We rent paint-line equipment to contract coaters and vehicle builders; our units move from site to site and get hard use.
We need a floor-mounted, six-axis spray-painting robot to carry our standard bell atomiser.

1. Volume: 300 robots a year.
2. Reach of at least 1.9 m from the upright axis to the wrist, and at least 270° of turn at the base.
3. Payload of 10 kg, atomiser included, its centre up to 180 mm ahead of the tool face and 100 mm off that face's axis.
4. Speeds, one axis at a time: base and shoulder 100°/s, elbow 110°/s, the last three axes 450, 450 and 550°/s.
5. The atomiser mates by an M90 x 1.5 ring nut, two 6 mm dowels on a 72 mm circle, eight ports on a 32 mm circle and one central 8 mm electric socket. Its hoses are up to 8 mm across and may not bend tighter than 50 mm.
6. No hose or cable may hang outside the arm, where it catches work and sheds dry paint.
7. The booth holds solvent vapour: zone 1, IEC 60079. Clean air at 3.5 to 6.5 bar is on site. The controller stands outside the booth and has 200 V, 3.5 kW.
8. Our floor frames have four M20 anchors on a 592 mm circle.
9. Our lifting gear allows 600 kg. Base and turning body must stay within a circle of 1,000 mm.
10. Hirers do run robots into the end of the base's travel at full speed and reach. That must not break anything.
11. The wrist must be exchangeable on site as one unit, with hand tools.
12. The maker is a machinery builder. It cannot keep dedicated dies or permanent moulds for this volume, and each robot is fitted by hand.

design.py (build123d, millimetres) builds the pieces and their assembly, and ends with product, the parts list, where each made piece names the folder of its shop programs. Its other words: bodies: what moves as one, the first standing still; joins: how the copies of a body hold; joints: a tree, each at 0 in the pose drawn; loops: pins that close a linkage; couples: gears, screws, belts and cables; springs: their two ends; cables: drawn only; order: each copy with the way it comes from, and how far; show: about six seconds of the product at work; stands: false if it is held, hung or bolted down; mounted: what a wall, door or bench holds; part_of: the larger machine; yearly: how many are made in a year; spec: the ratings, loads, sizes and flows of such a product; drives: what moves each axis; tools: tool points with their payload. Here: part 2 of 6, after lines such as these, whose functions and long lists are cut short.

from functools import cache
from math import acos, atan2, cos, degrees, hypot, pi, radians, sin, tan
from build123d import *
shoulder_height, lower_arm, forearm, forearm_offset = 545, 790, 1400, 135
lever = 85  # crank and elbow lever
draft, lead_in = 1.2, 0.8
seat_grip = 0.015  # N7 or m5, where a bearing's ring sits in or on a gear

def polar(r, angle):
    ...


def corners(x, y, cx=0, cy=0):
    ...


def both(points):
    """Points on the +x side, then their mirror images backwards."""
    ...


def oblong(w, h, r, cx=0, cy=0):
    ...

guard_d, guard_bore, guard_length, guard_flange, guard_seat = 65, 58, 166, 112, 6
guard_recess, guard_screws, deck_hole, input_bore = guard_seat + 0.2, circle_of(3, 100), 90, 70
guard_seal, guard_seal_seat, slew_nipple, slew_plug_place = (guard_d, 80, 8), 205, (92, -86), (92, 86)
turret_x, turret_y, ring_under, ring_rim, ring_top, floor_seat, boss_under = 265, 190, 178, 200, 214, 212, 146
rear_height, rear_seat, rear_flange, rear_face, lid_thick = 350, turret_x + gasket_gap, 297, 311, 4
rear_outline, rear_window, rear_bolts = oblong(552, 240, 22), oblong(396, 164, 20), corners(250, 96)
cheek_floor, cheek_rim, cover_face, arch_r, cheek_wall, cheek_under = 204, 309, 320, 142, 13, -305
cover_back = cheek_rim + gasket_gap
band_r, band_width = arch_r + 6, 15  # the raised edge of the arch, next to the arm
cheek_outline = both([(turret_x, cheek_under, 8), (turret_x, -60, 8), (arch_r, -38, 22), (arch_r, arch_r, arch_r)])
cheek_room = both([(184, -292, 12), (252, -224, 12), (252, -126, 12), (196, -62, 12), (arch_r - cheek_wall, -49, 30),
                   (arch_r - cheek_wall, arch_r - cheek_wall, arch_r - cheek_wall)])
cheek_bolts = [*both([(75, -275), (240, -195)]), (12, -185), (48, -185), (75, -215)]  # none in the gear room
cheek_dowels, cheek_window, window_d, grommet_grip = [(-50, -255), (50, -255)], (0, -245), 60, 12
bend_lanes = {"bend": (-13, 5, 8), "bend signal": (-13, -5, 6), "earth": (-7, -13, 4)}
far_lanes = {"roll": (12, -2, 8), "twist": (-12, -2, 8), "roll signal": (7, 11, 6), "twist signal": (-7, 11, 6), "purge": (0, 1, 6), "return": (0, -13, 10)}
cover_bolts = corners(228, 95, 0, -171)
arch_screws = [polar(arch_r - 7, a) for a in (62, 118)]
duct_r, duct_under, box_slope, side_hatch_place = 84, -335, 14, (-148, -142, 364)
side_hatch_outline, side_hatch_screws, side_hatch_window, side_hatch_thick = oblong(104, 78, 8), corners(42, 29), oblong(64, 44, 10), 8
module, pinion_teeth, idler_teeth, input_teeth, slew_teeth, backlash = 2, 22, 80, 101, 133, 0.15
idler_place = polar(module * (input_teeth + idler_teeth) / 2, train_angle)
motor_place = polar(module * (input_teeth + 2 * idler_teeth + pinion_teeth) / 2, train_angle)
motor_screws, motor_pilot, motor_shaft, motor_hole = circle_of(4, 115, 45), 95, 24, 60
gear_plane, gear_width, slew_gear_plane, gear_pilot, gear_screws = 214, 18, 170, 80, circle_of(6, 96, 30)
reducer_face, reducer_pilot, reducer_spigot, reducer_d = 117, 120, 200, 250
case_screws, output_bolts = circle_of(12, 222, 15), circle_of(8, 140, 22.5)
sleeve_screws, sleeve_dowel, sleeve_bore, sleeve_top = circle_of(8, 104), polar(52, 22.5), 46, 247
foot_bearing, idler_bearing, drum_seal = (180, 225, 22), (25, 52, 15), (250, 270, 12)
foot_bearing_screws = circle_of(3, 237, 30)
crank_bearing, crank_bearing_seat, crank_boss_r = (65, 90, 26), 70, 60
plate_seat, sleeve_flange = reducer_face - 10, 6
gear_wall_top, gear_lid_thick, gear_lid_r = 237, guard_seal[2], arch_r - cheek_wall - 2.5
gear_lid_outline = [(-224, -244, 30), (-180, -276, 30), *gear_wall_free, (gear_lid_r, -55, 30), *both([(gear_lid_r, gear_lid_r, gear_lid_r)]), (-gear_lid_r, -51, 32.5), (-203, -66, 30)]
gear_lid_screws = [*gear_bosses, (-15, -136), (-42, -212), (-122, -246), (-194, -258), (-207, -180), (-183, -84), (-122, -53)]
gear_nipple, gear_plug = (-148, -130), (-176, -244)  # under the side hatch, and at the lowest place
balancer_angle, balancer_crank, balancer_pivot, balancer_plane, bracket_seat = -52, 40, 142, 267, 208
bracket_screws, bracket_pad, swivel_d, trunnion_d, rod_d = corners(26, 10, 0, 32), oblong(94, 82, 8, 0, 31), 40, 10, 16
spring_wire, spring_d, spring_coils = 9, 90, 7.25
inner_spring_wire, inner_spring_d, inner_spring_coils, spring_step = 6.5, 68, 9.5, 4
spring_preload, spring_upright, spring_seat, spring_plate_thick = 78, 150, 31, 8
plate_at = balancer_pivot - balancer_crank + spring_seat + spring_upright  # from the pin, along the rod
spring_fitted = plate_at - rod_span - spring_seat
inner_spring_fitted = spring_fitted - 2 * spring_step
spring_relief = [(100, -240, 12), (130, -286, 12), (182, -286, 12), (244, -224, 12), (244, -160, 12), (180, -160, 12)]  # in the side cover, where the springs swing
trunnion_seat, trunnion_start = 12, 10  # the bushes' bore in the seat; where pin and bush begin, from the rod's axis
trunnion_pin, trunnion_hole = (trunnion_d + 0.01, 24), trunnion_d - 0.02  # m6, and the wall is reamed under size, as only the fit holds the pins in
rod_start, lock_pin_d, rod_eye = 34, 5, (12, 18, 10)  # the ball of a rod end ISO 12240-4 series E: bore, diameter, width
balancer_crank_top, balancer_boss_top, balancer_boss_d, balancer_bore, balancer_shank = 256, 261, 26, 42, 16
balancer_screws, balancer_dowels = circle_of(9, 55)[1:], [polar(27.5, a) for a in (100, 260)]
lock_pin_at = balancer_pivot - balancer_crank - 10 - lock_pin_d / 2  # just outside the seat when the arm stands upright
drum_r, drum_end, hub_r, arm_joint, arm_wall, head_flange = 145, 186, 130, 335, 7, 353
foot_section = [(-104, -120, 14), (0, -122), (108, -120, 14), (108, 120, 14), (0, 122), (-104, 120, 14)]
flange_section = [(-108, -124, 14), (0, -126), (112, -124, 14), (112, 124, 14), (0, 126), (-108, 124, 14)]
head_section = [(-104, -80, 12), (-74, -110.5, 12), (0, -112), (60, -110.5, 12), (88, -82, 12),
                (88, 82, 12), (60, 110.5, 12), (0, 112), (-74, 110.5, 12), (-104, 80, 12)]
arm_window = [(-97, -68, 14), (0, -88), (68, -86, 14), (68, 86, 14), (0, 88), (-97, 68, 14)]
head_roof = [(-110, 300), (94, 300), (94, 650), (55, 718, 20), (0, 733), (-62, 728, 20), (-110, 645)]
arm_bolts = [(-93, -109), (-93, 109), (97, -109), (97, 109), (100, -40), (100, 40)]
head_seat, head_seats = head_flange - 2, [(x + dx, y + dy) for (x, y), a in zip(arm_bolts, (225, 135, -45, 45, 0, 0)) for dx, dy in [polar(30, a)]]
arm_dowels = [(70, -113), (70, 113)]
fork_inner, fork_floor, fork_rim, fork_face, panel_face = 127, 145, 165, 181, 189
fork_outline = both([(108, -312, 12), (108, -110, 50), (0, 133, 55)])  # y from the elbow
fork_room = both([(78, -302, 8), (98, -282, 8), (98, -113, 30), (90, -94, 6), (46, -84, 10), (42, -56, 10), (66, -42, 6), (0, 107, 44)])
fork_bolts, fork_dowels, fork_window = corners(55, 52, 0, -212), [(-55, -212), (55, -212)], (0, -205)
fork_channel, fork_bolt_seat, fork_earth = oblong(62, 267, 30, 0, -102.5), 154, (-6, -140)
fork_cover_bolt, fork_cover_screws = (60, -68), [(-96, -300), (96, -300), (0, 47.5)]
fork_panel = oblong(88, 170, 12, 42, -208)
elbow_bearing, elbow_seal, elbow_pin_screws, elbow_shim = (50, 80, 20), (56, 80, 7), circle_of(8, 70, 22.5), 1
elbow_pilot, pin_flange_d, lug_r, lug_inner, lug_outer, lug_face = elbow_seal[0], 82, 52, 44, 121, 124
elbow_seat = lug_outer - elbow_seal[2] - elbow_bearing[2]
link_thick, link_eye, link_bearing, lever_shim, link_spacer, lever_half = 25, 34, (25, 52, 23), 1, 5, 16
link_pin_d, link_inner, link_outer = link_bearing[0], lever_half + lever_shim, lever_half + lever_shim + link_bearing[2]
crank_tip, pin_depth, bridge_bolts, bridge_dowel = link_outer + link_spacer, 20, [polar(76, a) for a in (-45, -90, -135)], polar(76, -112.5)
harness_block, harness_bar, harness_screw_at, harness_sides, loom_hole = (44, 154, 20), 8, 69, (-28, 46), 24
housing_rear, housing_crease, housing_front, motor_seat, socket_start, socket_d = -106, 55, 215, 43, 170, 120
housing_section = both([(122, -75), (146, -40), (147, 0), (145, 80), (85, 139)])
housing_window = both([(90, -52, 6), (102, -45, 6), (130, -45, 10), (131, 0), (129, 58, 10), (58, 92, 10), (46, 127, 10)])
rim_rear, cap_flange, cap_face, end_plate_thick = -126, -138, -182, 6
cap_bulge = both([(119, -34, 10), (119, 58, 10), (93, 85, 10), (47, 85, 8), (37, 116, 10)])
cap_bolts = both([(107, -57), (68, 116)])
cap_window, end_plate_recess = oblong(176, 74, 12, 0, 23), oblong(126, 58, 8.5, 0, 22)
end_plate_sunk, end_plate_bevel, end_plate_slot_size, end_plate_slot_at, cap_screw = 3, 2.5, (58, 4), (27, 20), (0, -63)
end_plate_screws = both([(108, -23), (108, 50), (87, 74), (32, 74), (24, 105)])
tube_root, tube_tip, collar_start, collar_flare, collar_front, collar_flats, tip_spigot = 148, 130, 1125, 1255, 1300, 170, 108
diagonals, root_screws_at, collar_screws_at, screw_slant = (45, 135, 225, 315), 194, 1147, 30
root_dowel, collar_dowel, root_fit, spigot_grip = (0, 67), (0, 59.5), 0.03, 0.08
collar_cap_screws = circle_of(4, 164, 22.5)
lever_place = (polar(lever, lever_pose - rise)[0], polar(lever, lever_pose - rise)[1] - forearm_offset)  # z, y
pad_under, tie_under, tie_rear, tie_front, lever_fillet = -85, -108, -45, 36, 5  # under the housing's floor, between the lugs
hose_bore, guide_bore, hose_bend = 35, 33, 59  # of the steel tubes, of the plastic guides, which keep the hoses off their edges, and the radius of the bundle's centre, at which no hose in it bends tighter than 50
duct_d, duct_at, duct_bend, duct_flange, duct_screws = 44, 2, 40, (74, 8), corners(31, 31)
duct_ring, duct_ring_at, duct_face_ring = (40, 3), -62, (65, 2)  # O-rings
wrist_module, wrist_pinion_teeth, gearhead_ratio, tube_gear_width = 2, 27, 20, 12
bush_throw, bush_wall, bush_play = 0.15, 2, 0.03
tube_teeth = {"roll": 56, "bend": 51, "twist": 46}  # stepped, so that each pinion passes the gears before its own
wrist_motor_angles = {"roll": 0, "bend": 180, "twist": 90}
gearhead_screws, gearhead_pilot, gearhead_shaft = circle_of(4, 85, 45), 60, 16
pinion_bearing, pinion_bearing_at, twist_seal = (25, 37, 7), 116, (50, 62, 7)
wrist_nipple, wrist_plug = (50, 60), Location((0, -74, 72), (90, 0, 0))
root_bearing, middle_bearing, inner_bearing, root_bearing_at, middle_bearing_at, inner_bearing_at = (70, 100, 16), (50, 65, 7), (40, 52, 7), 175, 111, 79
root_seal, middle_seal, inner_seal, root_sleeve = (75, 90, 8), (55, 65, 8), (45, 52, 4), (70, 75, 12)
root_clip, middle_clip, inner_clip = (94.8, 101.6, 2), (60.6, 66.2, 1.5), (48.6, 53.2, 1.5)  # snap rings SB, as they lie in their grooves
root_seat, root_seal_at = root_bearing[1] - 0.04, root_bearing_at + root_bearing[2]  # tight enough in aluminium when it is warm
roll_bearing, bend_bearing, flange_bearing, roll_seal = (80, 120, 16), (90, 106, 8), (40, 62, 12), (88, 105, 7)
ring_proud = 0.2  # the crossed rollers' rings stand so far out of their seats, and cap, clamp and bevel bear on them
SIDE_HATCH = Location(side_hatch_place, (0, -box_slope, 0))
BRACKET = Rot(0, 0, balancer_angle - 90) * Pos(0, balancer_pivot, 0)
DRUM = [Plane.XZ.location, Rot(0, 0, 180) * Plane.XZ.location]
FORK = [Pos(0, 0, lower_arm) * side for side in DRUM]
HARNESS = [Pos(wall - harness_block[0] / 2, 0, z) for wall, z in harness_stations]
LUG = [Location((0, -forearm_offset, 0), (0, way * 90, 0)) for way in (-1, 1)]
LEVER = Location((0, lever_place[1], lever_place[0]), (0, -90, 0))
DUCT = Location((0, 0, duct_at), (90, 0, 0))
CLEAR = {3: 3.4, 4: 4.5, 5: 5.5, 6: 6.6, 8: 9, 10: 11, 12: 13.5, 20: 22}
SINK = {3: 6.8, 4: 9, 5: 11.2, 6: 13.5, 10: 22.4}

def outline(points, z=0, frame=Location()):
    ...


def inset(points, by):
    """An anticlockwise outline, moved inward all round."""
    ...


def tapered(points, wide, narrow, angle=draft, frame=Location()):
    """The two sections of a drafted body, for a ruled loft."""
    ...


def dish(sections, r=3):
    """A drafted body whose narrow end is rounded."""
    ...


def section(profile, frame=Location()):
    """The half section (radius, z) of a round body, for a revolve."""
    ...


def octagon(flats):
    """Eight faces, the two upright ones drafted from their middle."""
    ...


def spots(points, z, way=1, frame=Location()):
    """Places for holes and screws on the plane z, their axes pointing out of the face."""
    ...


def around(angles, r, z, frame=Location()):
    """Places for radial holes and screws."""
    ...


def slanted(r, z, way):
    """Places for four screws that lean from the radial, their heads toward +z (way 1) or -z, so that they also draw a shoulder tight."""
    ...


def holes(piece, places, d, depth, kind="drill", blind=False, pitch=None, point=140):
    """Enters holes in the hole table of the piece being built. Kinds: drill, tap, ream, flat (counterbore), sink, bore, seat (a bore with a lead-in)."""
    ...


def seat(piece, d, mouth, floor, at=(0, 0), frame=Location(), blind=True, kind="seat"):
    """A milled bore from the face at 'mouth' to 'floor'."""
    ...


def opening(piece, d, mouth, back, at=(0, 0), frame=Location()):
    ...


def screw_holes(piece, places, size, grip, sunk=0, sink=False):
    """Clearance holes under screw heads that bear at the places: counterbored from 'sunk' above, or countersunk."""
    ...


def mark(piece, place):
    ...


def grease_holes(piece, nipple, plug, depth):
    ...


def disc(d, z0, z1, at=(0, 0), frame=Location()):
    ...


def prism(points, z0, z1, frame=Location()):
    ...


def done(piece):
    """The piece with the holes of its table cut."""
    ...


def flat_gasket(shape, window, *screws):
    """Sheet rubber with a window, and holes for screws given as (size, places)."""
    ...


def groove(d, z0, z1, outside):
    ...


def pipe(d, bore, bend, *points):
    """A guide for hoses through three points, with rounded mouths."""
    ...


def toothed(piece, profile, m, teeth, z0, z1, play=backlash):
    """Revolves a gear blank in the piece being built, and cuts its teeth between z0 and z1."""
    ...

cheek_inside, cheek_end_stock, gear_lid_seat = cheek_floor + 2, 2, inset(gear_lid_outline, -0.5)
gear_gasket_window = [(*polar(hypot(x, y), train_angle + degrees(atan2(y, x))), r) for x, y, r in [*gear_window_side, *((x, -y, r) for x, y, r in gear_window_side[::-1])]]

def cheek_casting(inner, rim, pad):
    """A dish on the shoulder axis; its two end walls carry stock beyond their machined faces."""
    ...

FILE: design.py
@cache
def make_gear_cheek():
    with BuildPart() as p:
        add(cheek_casting(turret_y, cheek_rim, bracket_seat))
        add(prism(corners(turret_x, 400), 0, 400), mode=Mode.INTERSECT)
        add(prism(gear_lid_seat, gear_wall_top, gear_wall_top + 4), mode=Mode.SUBTRACT)
        holes(p, spots(gear_lid_screws, gear_wall_top), 5, 14, "tap", True)
        mark(p, around([90], band_r, turret_y + 6)[0])
        seat(p, reducer_spigot + 0.05, turret_y, cheek_inside, blind=False)
        seat(p, motor_pilot, turret_y, turret_y + 4, motor_place)
        opening(p, motor_hole, turret_y + 4, cheek_inside, motor_place)
        opening(p, window_d, turret_y, cheek_inside, cheek_window)
        seat(p, window_d + 10, cheek_inside + 1, turret_y + grommet_grip, cheek_window, kind="bore")
        screw_holes(p, spots(case_screws, cheek_floor), 8, cheek_floor - turret_y, 3)
        screw_holes(p, spots(cheek_bolts, cheek_floor), 10, cheek_floor - turret_y, 3)
        holes(p, spots([idler_place], cheek_floor + 3), 36, 3, "flat")
        holes(p, spots([idler_place], turret_y, -1), 33, stud_head - turret_y, "flat")
        holes(p, spots([idler_place], stud_head, -1), idler_bearing[0], cheek_floor - stud_head, "ream")
        holes(p, spots(cheek_dowels, turret_y, -1), 8, cheek_inside - turret_y, "ream")
        holes(p, spots(motor_screws, turret_y, -1, Pos(*motor_place)), 6, 18, "tap", True)
        screw_holes(p, spots(bracket_screws, turret_y + 8, -1, BRACKET), 8, bracket_seat - turret_y - 8, 8)
        holes(p, spots(cover_bolts, cheek_rim), 12, 27, "tap", True)
        holes(p, spots(arch_screws, cheek_rim), 4, 10, "tap", True)
        for way in (1, -1):  # the rear frame's bolts; the same cheek serves on either side
            holes(p, [Location((way * turret_x, rear_height + y - shoulder_height, x), (0, way * 90, 0)) for x, y in rear_bolts[:2]], 12, 23, "tap", True)
    return done(p)


@cache
def make_gear_gasket():
    return flat_gasket(gear_lid_outline, gear_gasket_window, (5, gear_lid_screws))


@cache
def make_gear_lid():
    """Closes the gear room, and carries its seal, nipple and drain plug."""
    with BuildPart() as p:
        extrude(outline(gear_lid_outline), gear_lid_thick)
        seat(p, guard_seal[1], gear_lid_thick, 0, blind=False)
        screw_holes(p, spots(gear_lid_screws, gear_lid_thick), 5, gear_lid_thick)
        grease_holes(p, spots([gear_nipple], gear_lid_thick), spots([gear_plug], gear_lid_thick), gear_lid_thick)
    return done(p)


@cache
def make_cheek_gasket():
    return flat_gasket(inset(cheek_outline, 1), cheek_room, (12, cover_bolts), (4, arch_screws))


def side_cover_body(wall, back):
    """Duct, wedge box and raised panel of a side cover: their outside, or with a wall the room in them."""
    r, low = duct_r - wall, duct_under + (46 if wall else 0)
    with BuildPart() as p:
        loft(tapered(inset(oblong(208, 196, 22, -140, -167), wall), 300, 400, 10), ruled=True)
        split(bisect_by=Plane(SIDE_HATCH).offset(-wall), keep=Keep.BOTTOM)
        loft(tapered(inset(oblong(204, 212, 26, 146, -171), wall * 1.2), 300, 336 - wall, 22), ruled=True)
        revolve(outline([(0, low - 2), (r, low, 8), (r, r, r), (0, r)], 306), Axis((0, 0, 306), (0, 1, 0)))
        split(bisect_by=Plane.XY.offset(back))
    return p.part


def side_cover_skin(back, pad):
    with BuildPart() as p:
        loft(tapered(inset(cheek_outline, (back - cover_back) * tan(radians(3))), back, cover_face, 3), ruled=True)
        chamfer(p.faces().sort_by(Axis.Z)[-1].edges(), 2)
        add(side_cover_body(0, back))
        loft(tapered(inset(side_hatch_outline, -4), -2, pad, 20, SIDE_HATCH), ruled=True)
    return p.part


def side_cover_room(back):
    with BuildPart() as p:
        add(side_cover_body(8, back))
        loft(tapered(inset(spring_relief, (back - cover_back) * tan(radians(20))), back, cover_face - 5, 20), ruled=True)
        add([disc(38, 290, 400, bolt) for bolt in cover_bolts], mode=Mode.SUBTRACT)  # bosses round the bolts
    return p.part


side_hatch_seat, cover_bolt_seat = 3, cover_face - 2


@cache
def make_side_cover():
    with BuildPart() as p:
        add(side_cover_skin(cover_back, side_hatch_seat))
        add(side_cover_room(cover_back), mode=Mode.SUBTRACT)
        add(prism(side_hatch_window, -12, 10, SIDE_HATCH), mode=Mode.SUBTRACT)
        holes(p, spots(cover_bolts, cover_bolt_seat + 30), 26, 30, "flat")
        holes(p, spots(cover_bolts, cover_bolt_seat), CLEAR[12], cover_bolt_seat - cover_back)
        screw_holes(p, spots(arch_screws, cover_face - 4), 4, cover_face - 4 - cover_back, 4)
        holes(p, spots(side_hatch_screws, side_hatch_seat, 1, SIDE_HATCH), 4, side_hatch_seat + 8, "tap")
    return done(p)


@cache
def make_side_hatch():
    with BuildPart() as p:
        extrude(outline(side_hatch_outline), side_hatch_thick)
        screw_holes(p, spots(side_hatch_screws, side_hatch_thick), 4, side_hatch_thick, sink=True)
    return done(p)


@cache
def make_hatch_gasket():
    return flat_gasket(side_hatch_outline, side_hatch_window, (4, side_hatch_screws))


idler_bore, idler_top, idler_tip = idler_bearing[1] - seat_grip, gear_plane + idler_bearing[2], module * (idler_teeth + 2) / 2
idler_gear_profile = [(idler_bore / 2, gear_plane, -0.5), (idler_tip, gear_plane), (idler_tip, gear_plane + gear_width), (23, gear_plane + gear_width, -0.5), (23, idler_top), (idler_bore / 2, idler_top)]


@cache
def make_idler_gear():
    with BuildPart() as p:
        toothed(p, idler_gear_profile, module, idler_teeth, gear_plane, gear_plane + gear_width)
    return done(p)


stud_d, stud_head = idler_bearing[0] + 0.012, turret_y + 4
idler_stud_profile = [(0, turret_y + 0.5), (16, turret_y + 0.5, -0.5), (16, stud_head), (stud_d / 2, stud_head), (stud_d / 2, idler_top - 0.5, -1), (0, idler_top - 0.5)]
idler_spacer_profile = [(stud_d / 2 + 0.05, cheek_floor, -0.5), (16.5, cheek_floor, -0.3), (16.5, gear_plane, -0.3), (stud_d / 2 + 0.05, gear_plane, -0.5)]


@cache
def make_idler_stud():
    """Its screw clamps cheek, spacer and bearing against its head."""
    with BuildPart() as p:
        revolve(section(idler_stud_profile), Axis.Z)
        holes(p, spots([(0, 0)], idler_top - 0.5), 10, 20, "tap", True)
    return done(p)


@cache
def make_idler_spacer():
    with BuildPart() as p:
        revolve(section(idler_spacer_profile), Axis.Z)
    return done(p)


# ================================================================ balancer
plate_end, sleeve_r, TO_PIN = crank_bearing_seat + crank_bearing[2], guard_d / 2 - 0.02, Rot(0, 0, balancer_angle)
shoulder_sleeve_profile = [(sleeve_bore / 2, plate_end + 4, -2), (40, plate_end + 4), (40, plate_end, -0.5), (crank_bearing[1] / 2 - 0.05, plate_end, -0.8), (crank_bearing[1] / 2 - 0.05, plate_seat),
                           (reducer_pilot / 2 - 0.2, plate_seat, -0.5), (reducer_pilot / 2 - 0.2, plate_seat + sleeve_flange, -0.5), (sleeve_r, plate_seat + sleeve_flange, 2),
                           (sleeve_r, sleeve_top, -0.8), (sleeve_bore / 2, sleeve_top, -0.5)]


@cache
def make_shoulder_sleeve():
    """Screwed by its flange into the foot's near wall: holds the crank's second bearing in, leads the hoses through the reducer and turns the balancer's crank."""
    with BuildPart() as p:
        revolve(section(shoulder_sleeve_profile), Axis.Z)
        screw_holes(p, spots(sleeve_screws, plate_seat + sleeve_flange), 6, sleeve_flange, sink=True)
        holes(p, spots([sleeve_dowel], plate_seat, -1), 6, sleeve_flange, "ream")
        holes(p, spots(balancer_screws, sleeve_top, 1, TO_PIN), 5, 15, "tap", True)
        holes(p, spots(balancer_dowels, sleeve_top, 1, TO_PIN), 5, 10, "ream", True)
    return done(p)


balancer_crank_outline = [(-36, -36, 36), (12, -36, 30), (56, -9, 14), (56, 9, 14), (12, 36, 30), (-36, 36, 36)]
pin_head, pin_land = (20, sleeve_top + 2), balancer_plane - rod_eye[2] / 2
pin_shank, pin_journal, pin_tip = balancer_shank + 0.03, rod_eye[0] - 0.01, pin_land + rod_eye[2] - 0.3
balancer_pin_profile = [(0, sleeve_top + 0.2), (pin_head[0] / 2 - 0.2, sleeve_top + 0.2, -0.3), (pin_head[0] / 2 - 0.2, pin_head[1]), (pin_shank / 2, pin_head[1]), (pin_shank / 2, pin_land, -0.5),
                        (pin_journal / 2, pin_land), (pin_journal / 2, pin_tip, -0.5), (0, pin_tip)]


@cache
def make_balancer_crank():
    """Screwed and dowelled on the sleeve's end from outside, so that it comes off before the gear room's lid."""
    with BuildPart() as p:
        extrude(outline(balancer_crank_outline, sleeve_top), balancer_crank_top - sleeve_top)
        add(disc(balancer_boss_d, balancer_crank_top, balancer_boss_top, (balancer_crank, 0)))
        seat(p, balancer_bore, balancer_crank_top, sleeve_top, blind=False)
        holes(p, spots([(balancer_crank, 0)], sleeve_top, -1), pin_head[0], pin_head[1] - sleeve_top, "flat")
        holes(p, spots([(balancer_crank, 0)], balancer_boss_top), balancer_shank, balancer_boss_top - pin_head[1], "ream")
        screw_holes(p, spots(balancer_screws, balancer_crank_top - 5), 5, balancer_crank_top - 5 - sleeve_top, 5)
        holes(p, spots(balancer_dowels, balancer_crank_top), 5, balancer_crank_top - sleeve_top, "ream")
    return done(p)


@cache
def make_balancer_pin():
    """Hardened, ground, and pressed through the crank from behind. The springs bend its journal with 105 MPa at most; the screw only keeps the ball on its shoulder."""
    with BuildPart() as p:
        revolve(section(balancer_pin_profile), Axis.Z)
        holes(p, spots([(0, 0)], pin_tip), 6, 11, "tap", True)
    return done(p)


bracket_half, bracket_wall, bracket_end, bracket_foot, bracket_top = 45, (-10, 10), 70, 220, 300
bracket_eye = Location((0, 0, balancer_plane), (-90, 0, 0))
bracket_window = oblong(56, swivel_d + 0.2, 7)


@cache
def make_balancer_wall():
    """y from the swivel's centre, away from the shoulder."""
    with BuildPart() as p:
        add(prism([(bracket_wall[0], bracket_seat), (bracket_end, bracket_seat), (bracket_end, bracket_foot), (bracket_wall[1], bracket_foot),
                   (bracket_wall[1], bracket_top), (bracket_wall[0], bracket_top)], -bracket_half, bracket_half, Plane.YZ.location))
        add(prism(bracket_window, *bracket_wall, bracket_eye), mode=Mode.SUBTRACT)
        holes(p, spots([(0, 0)], bracket_seat, -1), trunnion_hole, bracket_top - bracket_seat, "ream")
        holes(p, spots(bracket_screws, bracket_seat, -1), 8, bracket_foot - bracket_seat, "tap")
    return done(p)


spring_rim, spring_guide, inner_guide = spring_d / 2 - 2, spring_d / 2 - spring_wire - 0.5, inner_spring_d / 2 - inner_spring_wire - 0.5
spring_seat_profile = [(9, -10, -0.5), (swivel_d / 2, -10, -1), (swivel_d / 2, spring_seat - 7, 1), (spring_rim, spring_seat - 7, -3), (spring_rim, spring_seat, -0.5), (spring_guide, spring_seat),
                       (spring_guide, spring_seat + spring_step, -0.5), (inner_guide, spring_seat + spring_step), (inner_guide, spring_seat + 14, -2), (9, spring_seat + 14, -0.5)]
spring_plate_profile = [(CLEAR[10] / 2, 0), (rod_d / 2 + 0.1, 0), (rod_d / 2 + 0.1, -12, -0.5), (inner_guide, -12, -2), (inner_guide, -spring_step), (spring_guide, -spring_step, -0.5), (spring_guide, 0),
                        (spring_rim, 0, -0.5), (spring_rim, 3), (inner_guide, spring_plate_thick), (SINK[10] / 2, spring_plate_thick), (CLEAR[10] / 2, spring_plate_thick - (SINK[10] - CLEAR[10]) / 2)]


@cache
def make_spring_seat():
    with BuildPart() as p:
        revolve(section(spring_seat_profile), Axis.Z)
        holes(p, around([0], swivel_d / 2, 0), trunnion_seat, swivel_d, "ream")
    return done(p)


@cache
def make_spring_plate():
    with BuildPart() as p:
        revolve(section(spring_plate_profile), Axis.Z)
    return done(p)


@cache
def make_balancer_rod():
    """z from the crank pin. With the arm upright, a pin through the cross hole holds the springs while the crank is put on or taken off."""
    with BuildPart() as p:
        add(disc(rod_d, rod_start, plate_at))
        holes(p, around([0], rod_d / 2, lock_pin_at), lock_pin_d, rod_d)
        holes(p, spots([(0, 0)], rod_start, -1), 12, 26, "tap", True)
        holes(p, spots([(0, 0)], plate_at), 10, 25, "tap", True)
    return done(p)


def coil(d, wire, length):
    """With ground ends, shot-peened and preset; no step says so."""
    with BuildPart() as p:
        add(disc(d, 0, length))
        add(disc(d - 2 * wire, 0, length), mode=Mode.SUBTRACT)
    return done(p)


@cache
def make_balancer_spring():
    return coil(spring_d, spring_wire, spring_fitted)


@cache
def make_inner_spring():
    return coil(inner_spring_d, inner_spring_wire, inner_spring_fitted)


# ================================================================ lower arm
ALONG_Y = Plane.XZ.location  # a round body's z becomes -y
foot_wall, drum_room = reducer_face - 20, 128


def harness_screws(frame, r=harness_block[0] / 2 + arm_wall):
    return [place for way in (-1, 1) for place in around([0], r, 0, frame * Pos(0, way * harness_screw_at))]


def arm_foot_skin(end, top, lean_in=0):
    """Hub, drums and trunk; a pattern's end faces lean in from the parting."""
    half = [(hub_r, 88), (drum_r, 112, 6), (drum_r, end), (0, end + 4 * lean_in * drum_r)]
    with BuildPart() as p:
        revolve(section([*((r, -z, *c) for r, z, *c in half[::-1]), *half], ALONG_Y), Axis.Y)
        add(prism(foot_section, 0, arm_joint - 10))
        add(prism(flange_section, arm_joint - 40, top + 10) & prism(
            [(-120, top - lean_in * 120), (-120, arm_joint - 24), (0, arm_joint - 28), (120, arm_joint - 24), (120, top - lean_in * 120), (0, top)], -140, 140, ALONG_Y))
    return p.part


def arm_foot_room(stock=0):
    """The core: trunk, hub and both drums."""
    inner, relief = hub_r - 8, hub_r - 6.5  # the wall is relieved where the links' eyes pass
    with BuildPart() as p:
        revolve(section([(0, -230), (drum_room, -230), (drum_room, -reducer_face - stock), (110, -reducer_face - stock), (110, -90), (inner, -78), (inner, -54), (relief, -crank_tip),
                         (relief, crank_tip), (inner, 54), (inner, 84), (110, foot_wall - 1), (37, foot_wall - 1), (37, reducer_face + stock), (drum_room, reducer_face + stock), (drum_room, 230), (0, 230)], ALONG_Y), Axis.Y)
        add(prism([(x, y * 0.8, *r) for x, y, *r in inset(foot_section, arm_wall)], 0, 150))
        loft([outline([(x, y * 0.8, *r) for x, y, *r in inset(foot_section, arm_wall)], 150), outline(inset(foot_section, arm_wall), 175)], ruled=True)
        add(prism(inset(foot_section, arm_wall), 175, arm_joint - 26))
        add(prism(arm_window, arm_joint - 30, arm_joint + 50))
        revolve(section([(37, crank_bearing_seat - 3), (crank_boss_r, crank_bearing_seat - 3, 2), (crank_boss_r, foot_wall), (37, foot_wall)], ALONG_Y), Axis.Y, mode=Mode.SUBTRACT)  # boss of the crank's second bearing
    return p.part


@cache
def make_arm_foot():
    near, far = DRUM
    with BuildPart() as p:
        add(arm_foot_skin(drum_end, arm_joint))
        add(arm_foot_room(), mode=Mode.SUBTRACT)
        for side in DRUM:
            seat(p, drum_seal[1], drum_end, drum_end - drum_seal[2], frame=side)
        seat(p, foot_bearing[1], reducer_face, reducer_face - foot_bearing[2], frame=far)
        seat(p, reducer_pilot + 0.05, reducer_face, plate_seat, frame=near)
        seat(p, crank_bearing[1], plate_seat, crank_bearing_seat, frame=near)
        opening(p, 82, crank_bearing_seat, crank_bearing_seat - 3, frame=near)
        holes(p, spots(output_bolts, reducer_face, 1, near), 12, 21, "tap")
        holes(p, spots(foot_bearing_screws, reducer_face, 1, far), 6, 13, "tap", True)
        holes(p, spots(sleeve_screws, plate_seat, 1, near), 6, 17, "tap", True)
        holes(p, spots([sleeve_dowel], plate_seat, 1, near), 6, 10, "ream", True)
        screw_holes(p, harness_screws(HARNESS[0]), 6, arm_wall, sink=True)
        mark(p, around([90], drum_r, drum_end - 6, far)[0])
        holes(p, spots(arm_bolts, arm_joint), 10, 17, "tap", True)
        holes(p, spots(arm_dowels, arm_joint), 8, 12, "ream", True)
    return done(p)


def arm_head_skin(bottom, pad, lean_in=0):
    with BuildPart() as p:
        add(prism(head_section, head_flange - 4, 760) & prism(head_roof, -140, 140, ALONG_Y))
        add(prism(flange_section, 300, 400) & prism(
            [(-120, bottom + lean_in * 120), (0, bottom), (120, bottom + lean_in * 120), (120, head_flange), (0, head_flange + 3), (-120, head_flange)], -140, 140, ALONG_Y))
        add(prism([(-72, -pad + lean_in * 72), (0, -pad), (72, -pad + lean_in * 72), (72, pad - lean_in * 72), (0, pad), (-72, pad - lean_in * 72)], 480, 700)
            & prism([(-80, 506), (0, 504), (80, 506), (80, 648), (0, 650), (-80, 648)], -140, 140, ALONG_Y))  # pads for the fork plates
    return p.part


def arm_head_room():
    """The core, with the slot for the links, the lever and the hoses."""
    with BuildPart() as p:
        add(prism(inset(head_section, arm_wall), head_flange, 760) & prism(inset(head_roof, arm_wall + 1), -140, 140, ALONG_Y))
        add(prism(arm_window, arm_joint - 50, head_flange + 1) & prism(inset(head_section, arm_wall - 0.5), 0, 400))
        add(prism([(-140, 655), (-97, 625), (30, 660), (30, 790), (-140, 790)], -53, 53, ALONG_Y))
    return p.part


@cache
def make_arm_head():
    with BuildPart() as p:
        add(arm_head_skin(arm_joint, fork_inner))
        add(arm_head_room(), mode=Mode.SUBTRACT)
        add([disc(80, head_seat, head_seat + 8, at) for at in head_seats], mode=Mode.SUBTRACT)  # seats of the bolt heads
        holes(p, spots(arm_bolts, arm_joint, -1), CLEAR[10], head_seat - arm_joint)
        holes(p, spots(arm_dowels, arm_joint, -1), 8, 12, "ream", True)
        screw_holes(p, harness_screws(HARNESS[1]), 6, arm_wall, sink=True)
        for side in FORK:
            opening(p, window_d + 6, fork_inner, 102, fork_window, side)
            holes(p, spots(fork_bolts, fork_inner, 1, side), 10, 24, "tap")
            holes(p, spots(fork_dowels, fork_inner, 1, side), 8, 12, "ream", True)
    return done(p)


harness_lanes = {**{line: (a, harness_sides[0] - b, d) for line, (a, b, d) in bend_lanes.items()}, **{line: (-a, harness_sides[1] + b, d) for line, (a, b, d) in far_lanes.items()},
                 "hoses": (5, 0, loom_hole)}
harness_outline, harness_bar_outline = oblong(*harness_block[:2], 4), oblong(harness_block[2], harness_block[1], 3)


@cache
def make_harness_block():
    """Holds the lines on the arm's front wall, away from crank and links: it grips the leads, and the hoses slide in it. It is slit to each hole at fitting."""
    deep, _, thick = harness_block
    with BuildPart() as p:
        extrude(outline(harness_outline), thick / 2, both=True)
        for x, y, d in harness_lanes.values():
            holes(p, spots([(x, y)], thick / 2), d, thick)
        screw_holes(p, harness_screws(Location(), deep / 2), 6, deep)
    return done(p)


@cache
def make_harness_bar():
    """Two screws from outside draw it against the rubber block."""
    with BuildPart() as p:
        extrude(outline(harness_bar_outline), harness_bar)
        holes(p, spots([(0, way * harness_screw_at) for way in (-1, 1)], harness_bar), 6, harness_bar, "tap")
    return done(p)


fork_inside = fork_floor + 2


def fork_plate_casting(inner, rim):
    with BuildPart() as p:
        loft(tapered(inset(fork_outline, (inner - fork_rim) * tan(radians(draft))), inner, rim), ruled=True)
        add(dish(tapered(inset(fork_channel, (fork_rim - rim) * tan(radians(2))), rim, fork_inside, 2), 5), mode=Mode.SUBTRACT)
    return p.part


@cache
def make_fork_plate():
    """Solid on both sides of the cables' channel, for 30 kN on the overhung pin and 10.6 kN of thrust from its bearing."""
    with BuildPart() as p:
        add(fork_plate_casting(fork_inner, fork_rim))
        seat(p, pin_flange_d + 1, fork_rim, fork_floor, kind="bore")  # round the elbow pin's flange
        seat(p, elbow_pilot, fork_floor, fork_inner, blind=False)
        seat(p, window_d + 10, fork_rim, fork_inner + grommet_grip, fork_window, kind="bore")
        opening(p, window_d, fork_inner, fork_inside, fork_window)
        screw_holes(p, spots(fork_bolts, fork_bolt_seat), 10, fork_bolt_seat - fork_inner, fork_rim - fork_bolt_seat)
        holes(p, spots(fork_dowels, fork_inner, -1), 8, 12, "ream", True)
        holes(p, spots([fork_earth], fork_floor + 4), 15, 4, "flat")
        holes(p, spots([fork_earth], fork_floor), 6, 11, "tap", True)
        holes(p, spots(elbow_pin_screws, fork_floor), 6, fork_floor - fork_inner, "tap")
        holes(p, spots(both([fork_cover_bolt]), fork_rim), 8, 17, "tap", True)
        holes(p, spots(fork_cover_screws, fork_rim), 4, 12, "tap", True)
        mark(p, around([24], 54, fork_inner + 6)[0])
    return done(p)


@cache
def make_fork_gasket():
    return flat_gasket(inset(fork_outline, 1), fork_room, (8, both([fork_cover_bolt])), (4, fork_cover_screws))


def flipped(points, hand):
    return points if hand > 0 else [(-x, *rest) for x, *rest in points[::-1]]


def fork_cover_skin(back, hand):
    with BuildPart() as p:
        loft(tapered(inset(fork_outline, (back - fork_rim) * tan(radians(8))), back, fork_face, 8), ruled=True)
        chamfer(p.faces().sort_by(Axis.Z)[-1].edges(), 2.5)
        add(dish(tapered(flipped(fork_panel, hand), fork_face - 2, panel_face, 15), 2))
    return p.part


def fork_cover_room(back, hand):
    with BuildPart() as p:
        add(dish(tapered(inset(fork_room, (back - fork_rim) * tan(radians(8))), back, fork_face - 5, 8), 2))
        add(dish(tapered(inset(flipped(fork_panel, hand), 6), fork_face - 6, panel_face - 5, 15), 2))
    return p.part


def fork_cover(hand):
    with BuildPart() as p:
        add(fork_cover_skin(fork_rim, hand))
        add(fork_cover_room(fork_rim, hand), mode=Mode.SUBTRACT)
        holes(p, spots(flipped([fork_cover_bolt], hand), fork_face), 26, 10, "flat")
        holes(p, spots(flipped([fork_cover_bolt], hand), fork_face - 10), CLEAR[8], fork_face - 10 - fork_rim)
        screw_holes(p, spots(fork_cover_screws, fork_face - 6), 4, fork_face - 6 - fork_rim, 6)
    return done(p)


@cache
def make_right_fork_cover():
    return fork_cover(1)


@cache
def make_left_fork_cover():
    return fork_cover(-1)


pin_seat, pin_flange, pin_shoulder = fork_floor + elbow_shim, fork_floor + elbow_shim + 8, elbow_seat + elbow_bearing[2]
elbow_pin_profile = [(18, elbow_seat - 1, -2), (elbow_bearing[0] / 2, elbow_seat - 1, -1), (elbow_bearing[0] / 2, pin_shoulder), (elbow_pilot / 2 - 0.02, pin_shoulder, -0.8),
                     (elbow_pilot / 2 - 0.02, pin_seat), (pin_flange_d / 2, pin_seat, -0.5), (pin_flange_d / 2, pin_flange, -1), (18, pin_flange, 6)]


@cache
def make_elbow_pin():
    """Hollow, for the cables."""
    with BuildPart() as p:
        revolve(section(elbow_pin_profile), Axis.Z)
        screw_holes(p, spots(elbow_pin_screws, pin_flange), 6, pin_flange - pin_seat)
    return done(p)


@cache
def make_elbow_shim():
    """Lapped at assembly until the two tapered bearings have their preload."""
    with BuildPart() as p:
        add(disc(pin_flange_d, 0, elbow_shim))
        add(disc(elbow_pilot + 0.5, 0, elbow_shim), mode=Mode.SUBTRACT)
        screw_holes(p, spots(elbow_pin_screws, elbow_shim), 6, elbow_shim)
    return done(p)


# The lever stands 29 to 151 degrees to the links, so its arm is 41 at least: 14 kN from the forearm's weight, 21 at the drive's rated torque and 60 at its peak.
# The two links buckle at 240 kN; the static ratings are 88 kN at each end of them and 176 kN at the elbow; the lever's eye sees 130 MPa at the peak.
# The fillet at the lever's root sees 167 MPa at the peak, and swings by 50 each way at the rated torque.
crank_shoulder, crank_back, crank_r, post_r = reducer_face - foot_bearing[2], 81, 108, 23
guard_root, bridge_seat = reducer_face - 3 - guard_recess, 57

bridge_outline = [(*polar(r, a), corner) for r, a, corner in ((52, -28, 14), (60, -60, 28), (60, -120, 28), (52, -152, 14), (100, -152, 14), (115, -120, 70), (115, -60, 70), (100, -28, 14))]


def crank_posts(stock=0):
    """From the disc inward: the post for the crank pin, and the bridge to the web on the side that links and cables never reach."""
    with BuildPart() as p:
        loft(tapered(oblong(2 * post_r + 2, 56, post_r, lever - 2), crank_back + 1, crank_tip - stock, 2), ruled=True)
        loft(tapered(bridge_outline, crank_back + 1, -crank_tip - stock, 2), ruled=True)
    return p.part


crank_profile = [(guard_bore / 2, crank_back), (crank_r, crank_back), (crank_r, crank_shoulder - 2, -0.5), (95, crank_shoulder - 2), (95, crank_shoulder), (foot_bearing[0] / 2, crank_shoulder),
                 (foot_bearing[0] / 2, reducer_face, -1), (reducer_pilot / 2 + 0.02, reducer_face, -0.5), (reducer_pilot / 2 + 0.02, reducer_face - 4),
                 (guard_flange / 2 + 0.15, reducer_face - 4, -0.5), (guard_flange / 2 + 0.15, guard_root), (guard_bore / 2, guard_root)]


@cache
def make_elbow_crank():
    """On the far reducer's output, inside the arm's foot."""
    with BuildPart() as p:
        revolve(section(crank_profile), Axis.Z)
        add(crank_posts())
        holes(p, spots(output_bolts, reducer_face), 12, 23, "tap", True)
        holes(p, spots(guard_screws, guard_root), 4, 11, "tap", True)
        holes(p, spots([(lever, 0)], crank_tip, -1), link_pin_d, pin_depth + 2, "ream", True)
        holes(p, spots([bridge_dowel], -crank_tip, -1), 12, 17, "ream", True)
        screw_holes(p, spots(bridge_bolts, bridge_seat), 12, bridge_seat + crank_tip, reducer_face - bridge_seat)
    return done(p)


web_rim, web_journal = crank_tip + pin_depth, crank_bearing[0] + 0.03
crank_web_profile = [(24, -crank_tip, 5), (crank_r, -crank_tip, -1), (crank_r, -web_rim, -1), (36, -web_rim), (36, -crank_bearing_seat),
                     (web_journal / 2, -crank_bearing_seat), (web_journal / 2, -plate_end, -1), (24, -plate_end, -2)]


@cache
def make_crank_web():
    """The crank's near half, with a journal of its own, so that the pin is carried on both sides of the links."""
    with BuildPart() as p:
        revolve(section(crank_web_profile), Axis.Z)
        holes(p, spots([(lever, 0)], -crank_tip), link_pin_d, web_rim - crank_tip, "ream")
        holes(p, spots([bridge_dowel], -crank_tip), 12, web_rim - crank_tip, "ream")
        holes(p, spots(bridge_bolts, -crank_tip), 12, web_rim - crank_tip, "tap")
    return done(p)


crank_pin_d, crank_pin_end, pin_collar = link_pin_d + 0.02, crank_tip + pin_depth, (16.5, link_inner)
crank_pin_profile = [(0, -crank_pin_end), (crank_pin_d / 2, -crank_pin_end, -1), (crank_pin_d / 2, -pin_collar[1]), (pin_collar[0], -pin_collar[1], -0.5), (*pin_collar, -0.5),
                     (crank_pin_d / 2, pin_collar[1]), (crank_pin_d / 2, crank_pin_end, -1), (0, crank_pin_end)]


@cache
def make_crank_pin():
    """Pressed into both halves of the crank."""
    with BuildPart() as p:
        revolve(section(crank_pin_profile), Axis.Z)
    return done(p)


link_back, link_front, link_neck, link_middle = 10, 16, 54, lower_arm / 2  # thin toward the arm's rear wall
link_half = [(-link_back, link_neck - link_middle, 40), (-link_eye, 12 - link_middle, 12), (-link_eye, -link_eye - link_middle, link_eye),
             (link_eye, -link_eye - link_middle, link_eye), (link_eye, 12 - link_middle, 12), (link_front, link_neck - link_middle, 40)]
link_outline = [*link_half, *((x, -y, r) for x, y, r in link_half[::-1])]
link_eyes, link_grip = [(0, -link_middle), (0, link_middle)], 0.04  # P7


@cache
def make_elbow_link():
    """As long as the lower arm, and inside it; one lies on each side of the lever."""
    with BuildPart() as p:
        extrude(outline(link_outline), link_thick)
        for eye in link_eyes:
            seat(p, link_bearing[1] - link_grip, link_thick, link_thick - link_bearing[2], eye)
            opening(p, link_bearing[1] - 6, link_thick - link_bearing[2], 0, eye)
    return done(p)


keeper_r, keeper_back, keeper_face, keeper_groove = 27, link_inner + link_thick + 1, link_outer + 7, (30, 42, 2)
keeper = [(pin_collar[0], link_outer, -0.5), (pin_collar[0], keeper_back), (keeper_r, keeper_back, -0.5), (keeper_r, keeper_face, -1)]
lever_pin_profile = [(0, 0.5 - link_outer), (link_pin_d / 2, 0.5 - link_outer, -1), (link_pin_d / 2, link_outer), *keeper, (0, keeper_face)]
link_washer_profile = [(CLEAR[10] / 2, link_outer, -0.5), *keeper, (CLEAR[10] / 2, keeper_face, -0.5)]


@cache
def make_lever_pin():
    """Its head clamps a bearing's inner ring, and stands just clear of the link, which it would keep on if the bearing failed."""
    with BuildPart() as p:
        revolve(section(lever_pin_profile), Axis.Z)
        add(ring(*keeper_groove, keeper_face - keeper_groove[2]), mode=Mode.SUBTRACT)
        holes(p, spots([(0, 0)], 0.5 - link_outer, -1), 10, 20, "tap", True)
    return done(p)


@cache
def make_link_washer():
    """Does for the far link what the pin's head does for the near one."""
    with BuildPart() as p:
        revolve(section(link_washer_profile), Axis.Z)
    return done(p)


# ================================================================ forearm
ALONG_X = Plane(origin=(0, 0, 0), x_dir=(0, 0, 1), z_dir=(-1, 0, 0)).location  # sketches in (z, y)
housing_wall, housing_floor = 7, -75
housing_sole = -50  # the thick floor, a pad under it and a tie between the lugs lead the links' force from the lever to the elbow's bearings
lever_foot, lever_top, lever_flanks = lever_place[1] - link_eye, housing_floor + 4, (16, 34)  # the rear and the front flank lean forward by these angles
lever_heel, lever_toe = (lever_place[0] + way * link_eye * tan(radians(45 - way * a / 2)) for way, a in zip((-1, 1), lever_flanks))
lever_side = [(lever_heel, lever_foot, link_eye - 0.1), (lever_toe, lever_foot, link_eye - 0.1), (lever_toe + (tie_under + 0.5 - lever_foot) * tan(radians(lever_flanks[1])), tie_under + 0.5, 30),
              (duct_at, tie_under + 1), (duct_at, lever_top), (lever_heel + (lever_top - lever_foot) * tan(radians(lever_flanks[0])), lever_top)]
lug_ramp = [(housing_rear + 1.2, pad_under), (-lug_r + 2, tie_under), (-lug_r + 2, lever_top), (housing_rear + 0.2, lever_top)]  # behind each lug
# The cutter's ways beside the lever, along the tie and along the pad: an outline of (x, z), and the floor
lever_slots = [(oblong(21, end + 150, 10.2, way * (lever_half + 10.5), end / 2 - 75), floor + 0.5) for end, floor in ((duct_at - 12, tie_under), (tie_rear + 1, pad_under)) for way in (-1, 1)]
nose_section = octagon(-2 * housing_floor)


def hanging(centre, r, x0, x1):
    """A round-ended lug under the housing's floor, between x0 and x1, with its draft."""
    z, y = centre
    spread, narrow = (housing_floor + 4 - y + r) * tan(radians(2)), (housing_floor + 4 - y + r) * tan(radians(draft))
    side = [(z - r, y - r, r - 1), (z + r, y - r, r - 1), (z + r + spread, housing_floor + 4), (z - r - spread, housing_floor + 4)]
    front = [(x0 + narrow, y - r - 1), (x1 - narrow, y - r - 1), (x1, housing_floor + 4), (x0, housing_floor + 4)]
    return prism(side, -200, 200, ALONG_X) & prism(front, -200, 200)


def drive_housing_skin(rear, front, lean_in=0):
    with BuildPart() as p:
        add(prism(housing_section, rear - 1, housing_crease))
        loft([outline(housing_section, housing_crease), outline(nose_section, housing_front)], ruled=True)
        add(prism(nose_section, housing_front, housing_front + 20))
        add(prism([(rear, 0), (rear + lean_in * 200, -200), (front - lean_in * 200, -200), (front, 0), (front - lean_in * 200, 200), (rear + lean_in * 200, 200)],
                  -200, 200, ALONG_X), mode=Mode.INTERSECT)
        add([hanging((0, -forearm_offset), lug_r, x0, x1) for x0, x1 in ((lug_inner, lug_face), (-lug_face, -lug_inner))])
        cheek, foot = lever_half + 4, lever_foot - 1
        add(prism(lever_side, -30, 30, ALONG_X) & prism(both([(cheek - (pad_under - foot) * tan(radians(draft)), foot), (cheek, pad_under), (cheek + 1, housing_floor + 4)]), -200, 0))
        loft(tapered(oblong(2 * lug_inner + 6, tie_front + 4 - housing_rear, 4, 0, (tie_front + 4 + housing_rear) / 2), -housing_floor - 2, -pad_under, 6, Plane.XZ.location), ruled=True)
        add([prism(lug_ramp, -200, 200, ALONG_X) & prism(flipped([(lug_inner + 1, tie_under - 1), (90, tie_under - 1), (104, lever_top), (lug_inner, lever_top)], hand), -200, 0) for hand in (1, -1)])
        loft(tapered(oblong(2 * lug_inner + 12, tie_front - tie_rear, 4, 0, (tie_front + tie_rear) / 2), -housing_floor - 2, -tie_under, draft, Plane.XZ.location), ruled=True)
    return p.part


root_head, collar_head = 76, 61  # the radii at which the slanted screws' heads bear
root_grip, collar_grip = ((r - d / 2) / cos(radians(screw_slant)) for r, d in ((root_head, socket_d), (collar_head, tip_spigot)))
wrist_motor_places = {name: polar(wrist_module * (tube_teeth[name] + wrist_pinion_teeth) / 2, angle) for name, angle in wrist_motor_angles.items()}
bush_places = {name: (x + dx, y + dy) for name, (x, y) in wrist_motor_places.items() for dx, dy in [polar(bush_throw, wrist_motor_angles[name] - 90)]}


def drive_housing_room(stock=0):
    """The core: motor room, gear room, socket and the cable ways through both lugs."""
    inner, nose = inset(housing_section, housing_wall), inset(nose_section, housing_wall + 1)
    with BuildPart() as p:
        add(prism(inner, housing_rear + 18, motor_seat + 2) & prism(corners(200, 100, 0, housing_sole + 100), housing_rear, housing_crease))
        add([prism(oblong(70, 70, 7, *place), motor_seat - stock, motor_seat + 2) for place in wrist_motor_places.values()], mode=Mode.SUBTRACT)  # pads of the gear motors
        add(prism(oblong(duct_flange[0], duct_flange[0], 7), motor_seat - stock, motor_seat + 2), mode=Mode.SUBTRACT)  # pad of the hose duct
        add(prism(corners(28, 20, 0, 40), motor_seat - stock, motor_seat + 2), mode=Mode.SUBTRACT)
        add(loft([outline(inset(housing_section, housing_wall + 1), housing_crease), outline(nose, housing_front)], ruled=True, mode=Mode.PRIVATE)
            & prism(corners(200, 200), 0, socket_start))
        add(prism(oblong(80, 52, 20, 100), pinion_bearing_at - 1, pinion_bearing_at + 14), mode=Mode.SUBTRACT)  # boss of the roll pinion's bearing
        add([prism(housing_window, housing_rear - 50, housing_rear + 19), disc(54, 30, 60), disc(socket_d - 2 * stock, socket_start - 1, housing_front + 50)])
        for side in LUG:
            add(prism([(-36, -36, 36), (36, -36, 36), (36, 90), (-36, 90)], 54, elbow_seat - 5, side))
    return p.part


@cache
def make_drive_housing():
    with BuildPart() as p:
        add(drive_housing_skin(housing_rear, housing_front))
        add(drive_housing_room(), mode=Mode.SUBTRACT)
        seat(p, socket_d, housing_front, socket_start - 1, blind=False)
        for side in LUG:
            seat(p, 2 * lug_r - 10, lug_face, lug_outer, frame=side, kind="bore")
            seat(p, elbow_bearing[1], lug_outer, elbow_seat, frame=side)
            opening(p, 72, elbow_seat, elbow_seat - 5, frame=side)
        add([dish([outline(slot, y, Plane.XZ.location) for y in (200, -floor)], lever_fillet) for slot, floor in lever_slots], mode=Mode.SUBTRACT)  # faces of the lever
        seat(p, duct_d + 0.6, -tie_under, -housing_sole, frame=DUCT, blind=False)
        seat(p, twist_seal[1], motor_seat, motor_seat + twist_seal[2])
        holes(p, spots(duct_screws, motor_seat, -1), 4, housing_crease - motor_seat, "tap")
        seat(p, pinion_bearing[1] + 2 * bush_wall + bush_play, pinion_bearing_at - 1, pinion_bearing_at + pinion_bearing[2] + 1, bush_places["roll"])
        holes(p, [*spots([wrist_nipple], motor_seat + 1, -1), wrist_plug * Pos(0, 0, 2)], 16, 2, "flat")
        grease_holes(p, spots([wrist_nipple], motor_seat + 3, -1), [wrist_plug], housing_crease - motor_seat - 3)
        holes(p, spots([root_dowel], housing_front), 6, 8, "ream", True)
        mark(p, Location((lug_outer - 4, -forearm_offset, lug_r + 2)))
        for name, place in wrist_motor_places.items():
            seat(p, gearhead_pilot + 2 * bush_wall + bush_play, motor_seat, housing_crease, bush_places[name], blind=False)
            holes(p, spots(gearhead_screws, motor_seat, -1, Pos(*place)), 5, housing_crease - motor_seat, "tap")
        for bolt in cap_bolts:
            holes(p, spots([bolt], housing_rear, -1), 8, 18, "tap", bolt[1] < housing_sole)
        holes(p, spots([(0, 0)], lever_half, 1, LEVER), link_pin_d, 2 * lever_half, "ream")
        screw_holes(p, slanted(root_head, root_screws_at, -1), 10, root_grip + 4, 32)
    return done(p)


@cache
def make_hose_duct():
    """Takes the gun's hoses through the purged motor room into the innermost tube. An O-ring seals each end, and neither moves."""
    side, thick = duct_flange
    way = (0, 0, motor_seat), (0, 0, duct_at), (0, tie_under - 2, duct_at)
    with BuildPart() as p:
        extrude(outline(oblong(side, side, 6), motor_seat - thick), thick)
        add(disc(duct_d - 2, motor_seat - thick, motor_seat), mode=Mode.SUBTRACT)
        add(pipe(duct_d, guide_bore, duct_bend, *way))
        add(ring(duct_face_ring[0], duct_face_ring[0] + 5.6, 1.5, motor_seat - 1.5), mode=Mode.SUBTRACT)
        add(groove(duct_ring[0], -duct_ring_at - 2, -duct_ring_at + 2, duct_d).moved(DUCT), mode=Mode.SUBTRACT)
        screw_holes(p, spots(duct_screws, motor_seat - thick, -1), 4, thick)
    return done(p)


def eccentric_bush(bore, length):
    """Turned by a pin key in the hole on its thick side, and then bonded."""
    with BuildPart() as p:
        revolve(section(bush_profile(bore, length)), Axis.Z)
        add(disc(bore, 0, length, (bush_throw, 0)), mode=Mode.SUBTRACT)
        holes(p, around([180], bore / 2 + bush_wall, length - 4), 2.5, bush_wall + 0.5)
    return done(p)


def bush_profile(bore, length):
    return [(bore / 2 - 0.25, 0, -0.8), (bore / 2 + bush_wall, 0, -0.3), (bore / 2 + bush_wall, length, -0.3), (bore / 2 - 0.25, length, -0.8)]


motor_bush, pinion_bush = (gearhead_pilot, housing_crease - motor_seat), (pinion_bearing[1], pinion_bearing[2] + 2)


@cache
def make_motor_bush():
    return eccentric_bush(*motor_bush)


@cache
def make_pinion_bush():
    return eccentric_bush(*pinion_bush)


rim_outline = [(*q, 14) for q in inset([q for q in housing_section if q[1]], -3)]


@cache
def make_housing_rim():
    """The dark rim between housing and cap."""
    with BuildPart() as p:
        extrude(outline(rim_outline, rim_rear), housing_rear - rim_rear)
        add(prism(housing_window, rim_rear, housing_rear), mode=Mode.SUBTRACT)
        screw_holes(p, spots(cap_bolts, rim_rear, -1), 8, housing_rear - rim_rear)
        holes(p, spots([cap_screw], rim_rear, -1), 4, 11, "tap", True)
    return done(p)


cap_outline = [(*q, 16) for q in inset([q for q in housing_section if q[1]], 3)]


@cache
def make_rim_gasket():
    return flat_gasket(cap_outline, housing_window, (8, cap_bolts), (4, [cap_screw]))


@cache
def make_end_gasket():
    return flat_gasket(inset(cap_bulge, 1), cap_window, (4, end_plate_screws))


def rear_cap_skin(front, rear):
    with BuildPart() as p:
        loft(tapered(inset(cap_outline, (rim_rear - front) * tan(radians(5))), front, cap_flange, 5), ruled=True)
        chamfer(p.faces().sort_by(Axis.Z)[0].edges(), 3)
        loft(tapered(inset(cap_bulge, (cap_face - cap_flange - 2) * tan(radians(7))), cap_flange + 2, rear, 7), ruled=True)
    return p.part


def rear_cap_room(front):
    return dish(tapered(inset(cap_bulge, 5 - (front - cap_face) * tan(radians(7))), front, cap_face + 9, 7), 2)


@cache
def make_rear_cap():
    with BuildPart() as p:
        add(rear_cap_skin(rim_rear, cap_face))
        add(rear_cap_room(rim_rear), mode=Mode.SUBTRACT)
        add(prism(cap_window, cap_face - 1, cap_face + 10), mode=Mode.SUBTRACT)
        holes(p, spots(cap_bolts, cap_flange - 1, -1), 20, 5, "flat")
        holes(p, spots(cap_bolts, cap_flange + 4, -1), CLEAR[8], rim_rear - cap_flange - 4)
        screw_holes(p, spots([cap_screw], cap_flange + 4, -1), 4, rim_rear - cap_flange - 4, 5)
        holes(p, spots(end_plate_screws, cap_face, -1), 4, 9, "tap")
    return done(p)


end_plate_floor = inset(end_plate_recess, end_plate_bevel)


@cache
def make_end_plate():
    with BuildPart() as p:
        extrude(outline(inset(cap_bulge, 1)), end_plate_thick)
        add(prism(end_plate_floor, end_plate_thick - end_plate_sunk, end_plate_thick), mode=Mode.SUBTRACT)
        loft(tapered(end_plate_recess, end_plate_thick, end_plate_thick - end_plate_bevel, 45), ruled=True, mode=Mode.SUBTRACT)
        add(prism(oblong(*end_plate_slot_size, 2, *end_plate_slot_at), end_plate_thick - end_plate_sunk - 1, end_plate_thick), mode=Mode.SUBTRACT)
        screw_holes(p, spots(end_plate_screws, end_plate_thick), 4, end_plate_thick, sink=True)
    return done(p)


def ring_groove(size, bearing_at):
    """Diameter, start and end of the groove for a snap ring that lies against a bearing."""
    return size[1], bearing_at - size[2] - 0.1, bearing_at


tube_end, spigot_gap = collar_start + 36, 0.05
tube_bore = [(0, socket_start - 60), (42, socket_start - 60), (42, 222), (64, 262), (57, collar_start - 45), (42, collar_start - 10), (42, tube_end + 60), (0, tube_end + 60)]


@cache
def make_forearm_tube():
    """The collar is shrunk on to one spigot; the other is a light press fit in the housing, from which it can be drawn. A dowel clocks each."""
    with BuildPart() as p:
        loft([outline(octagon(tube_root), housing_front), outline(octagon(tube_tip), collar_start)], ruled=True)
        revolve(section([(0, socket_start), ((socket_d + root_fit) / 2, socket_start, -1), ((socket_d + root_fit) / 2, housing_front), (0, housing_front)]), Axis.Z)
        revolve(section([(0, collar_start), ((tip_spigot + spigot_grip) / 2, collar_start), ((tip_spigot + spigot_grip) / 2, tube_end, -1), (0, tube_end)]), Axis.Z)
        revolve(section(tube_bore), Axis.Z, mode=Mode.SUBTRACT)
        seat(p, root_seat, socket_start, root_seal_at)
        seat(p, root_seal[1], root_seal_at, root_seal_at + root_seal[2])
        add(disc(*ring_groove(root_clip, root_bearing_at)), mode=Mode.SUBTRACT)
        holes(p, [place * Pos(0, 0, 4 - root_grip) for place in slanted(root_head, root_screws_at, -1)], 10, 29, "tap")
        holes(p, [place * Pos(0, 0, 3 - collar_grip) for place in slanted(collar_head, collar_screws_at, 1)], 8, 20, "tap")
        holes(p, spots([root_dowel], housing_front, -1), 6, 8, "ream", True)
        holes(p, spots([collar_dowel], collar_start), 6, 8, "ream", True)
    return done(p)


def eight(flats):
    return [(*polar(flats / 2 / cos(radians(22.5)), 22.5 + 45 * k), 6) for k in range(8)]


def collar_skin(rear, front):
    with BuildPart() as p:
        loft([outline(eight(tube_tip + 4 - 0.28 * (collar_start - rear)), rear), outline(eight(collar_flats), collar_flare),
              outline(eight(collar_flats + 0.045 * (front - collar_flare)), front)], ruled=True)
    return p.part


def collar_room(rear, front, stock=0):
    r = tip_spigot / 2 - stock
    return [(0, rear - 30), (r - 3, rear - 30), (r, rear), (r, tube_end + 4 - stock / 0.75), (60, tube_end + 12), (75, collar_flare - 5, 10), (75, collar_front - 26, 6),
            (55, collar_front - 26), (55, front), (52, front + 30), (0, front + 30)]


collar_face = collar_front - ring_proud


@cache
def make_collar():
    with BuildPart() as p:
        add(collar_skin(collar_start, collar_face))
        revolve(section(collar_room(collar_start, collar_front)), Axis.Z, mode=Mode.SUBTRACT)
        seat(p, roll_bearing[1] + 0.02, collar_face, collar_front - roll_bearing[2])  # H7, so that the wrist slides out
        seat(p, tip_spigot, collar_start, tube_end + 9, blind=False)
        holes(p, spots(collar_cap_screws, collar_face), 5, 12, "tap", True)
        screw_holes(p, slanted(collar_head, collar_screws_at, 1), 8, collar_grip + 3, 20)
        holes(p, spots([collar_dowel], collar_start, -1), 6, 8, "ream", True)
        mark(p, around([0], collar_flats / 2 + 1, collar_front - 6)[0])
    return done(p)


cap_thick = 8
collar_cap_outline = eight(collar_flats + 1)


@cache
def make_collar_cap():
    """Clamps the roll bearing's outer ring and holds its seal. Its four screws, driven from the front, are all that holds the wrist on the forearm."""
    with BuildPart() as p:
        extrude(outline(collar_cap_outline), cap_thick)
        seat(p, roll_seal[1], cap_thick, 0, blind=False)
        screw_holes(p, spots(collar_cap_screws, cap_thick), 5, cap_thick, sink=True)
    return done(p)
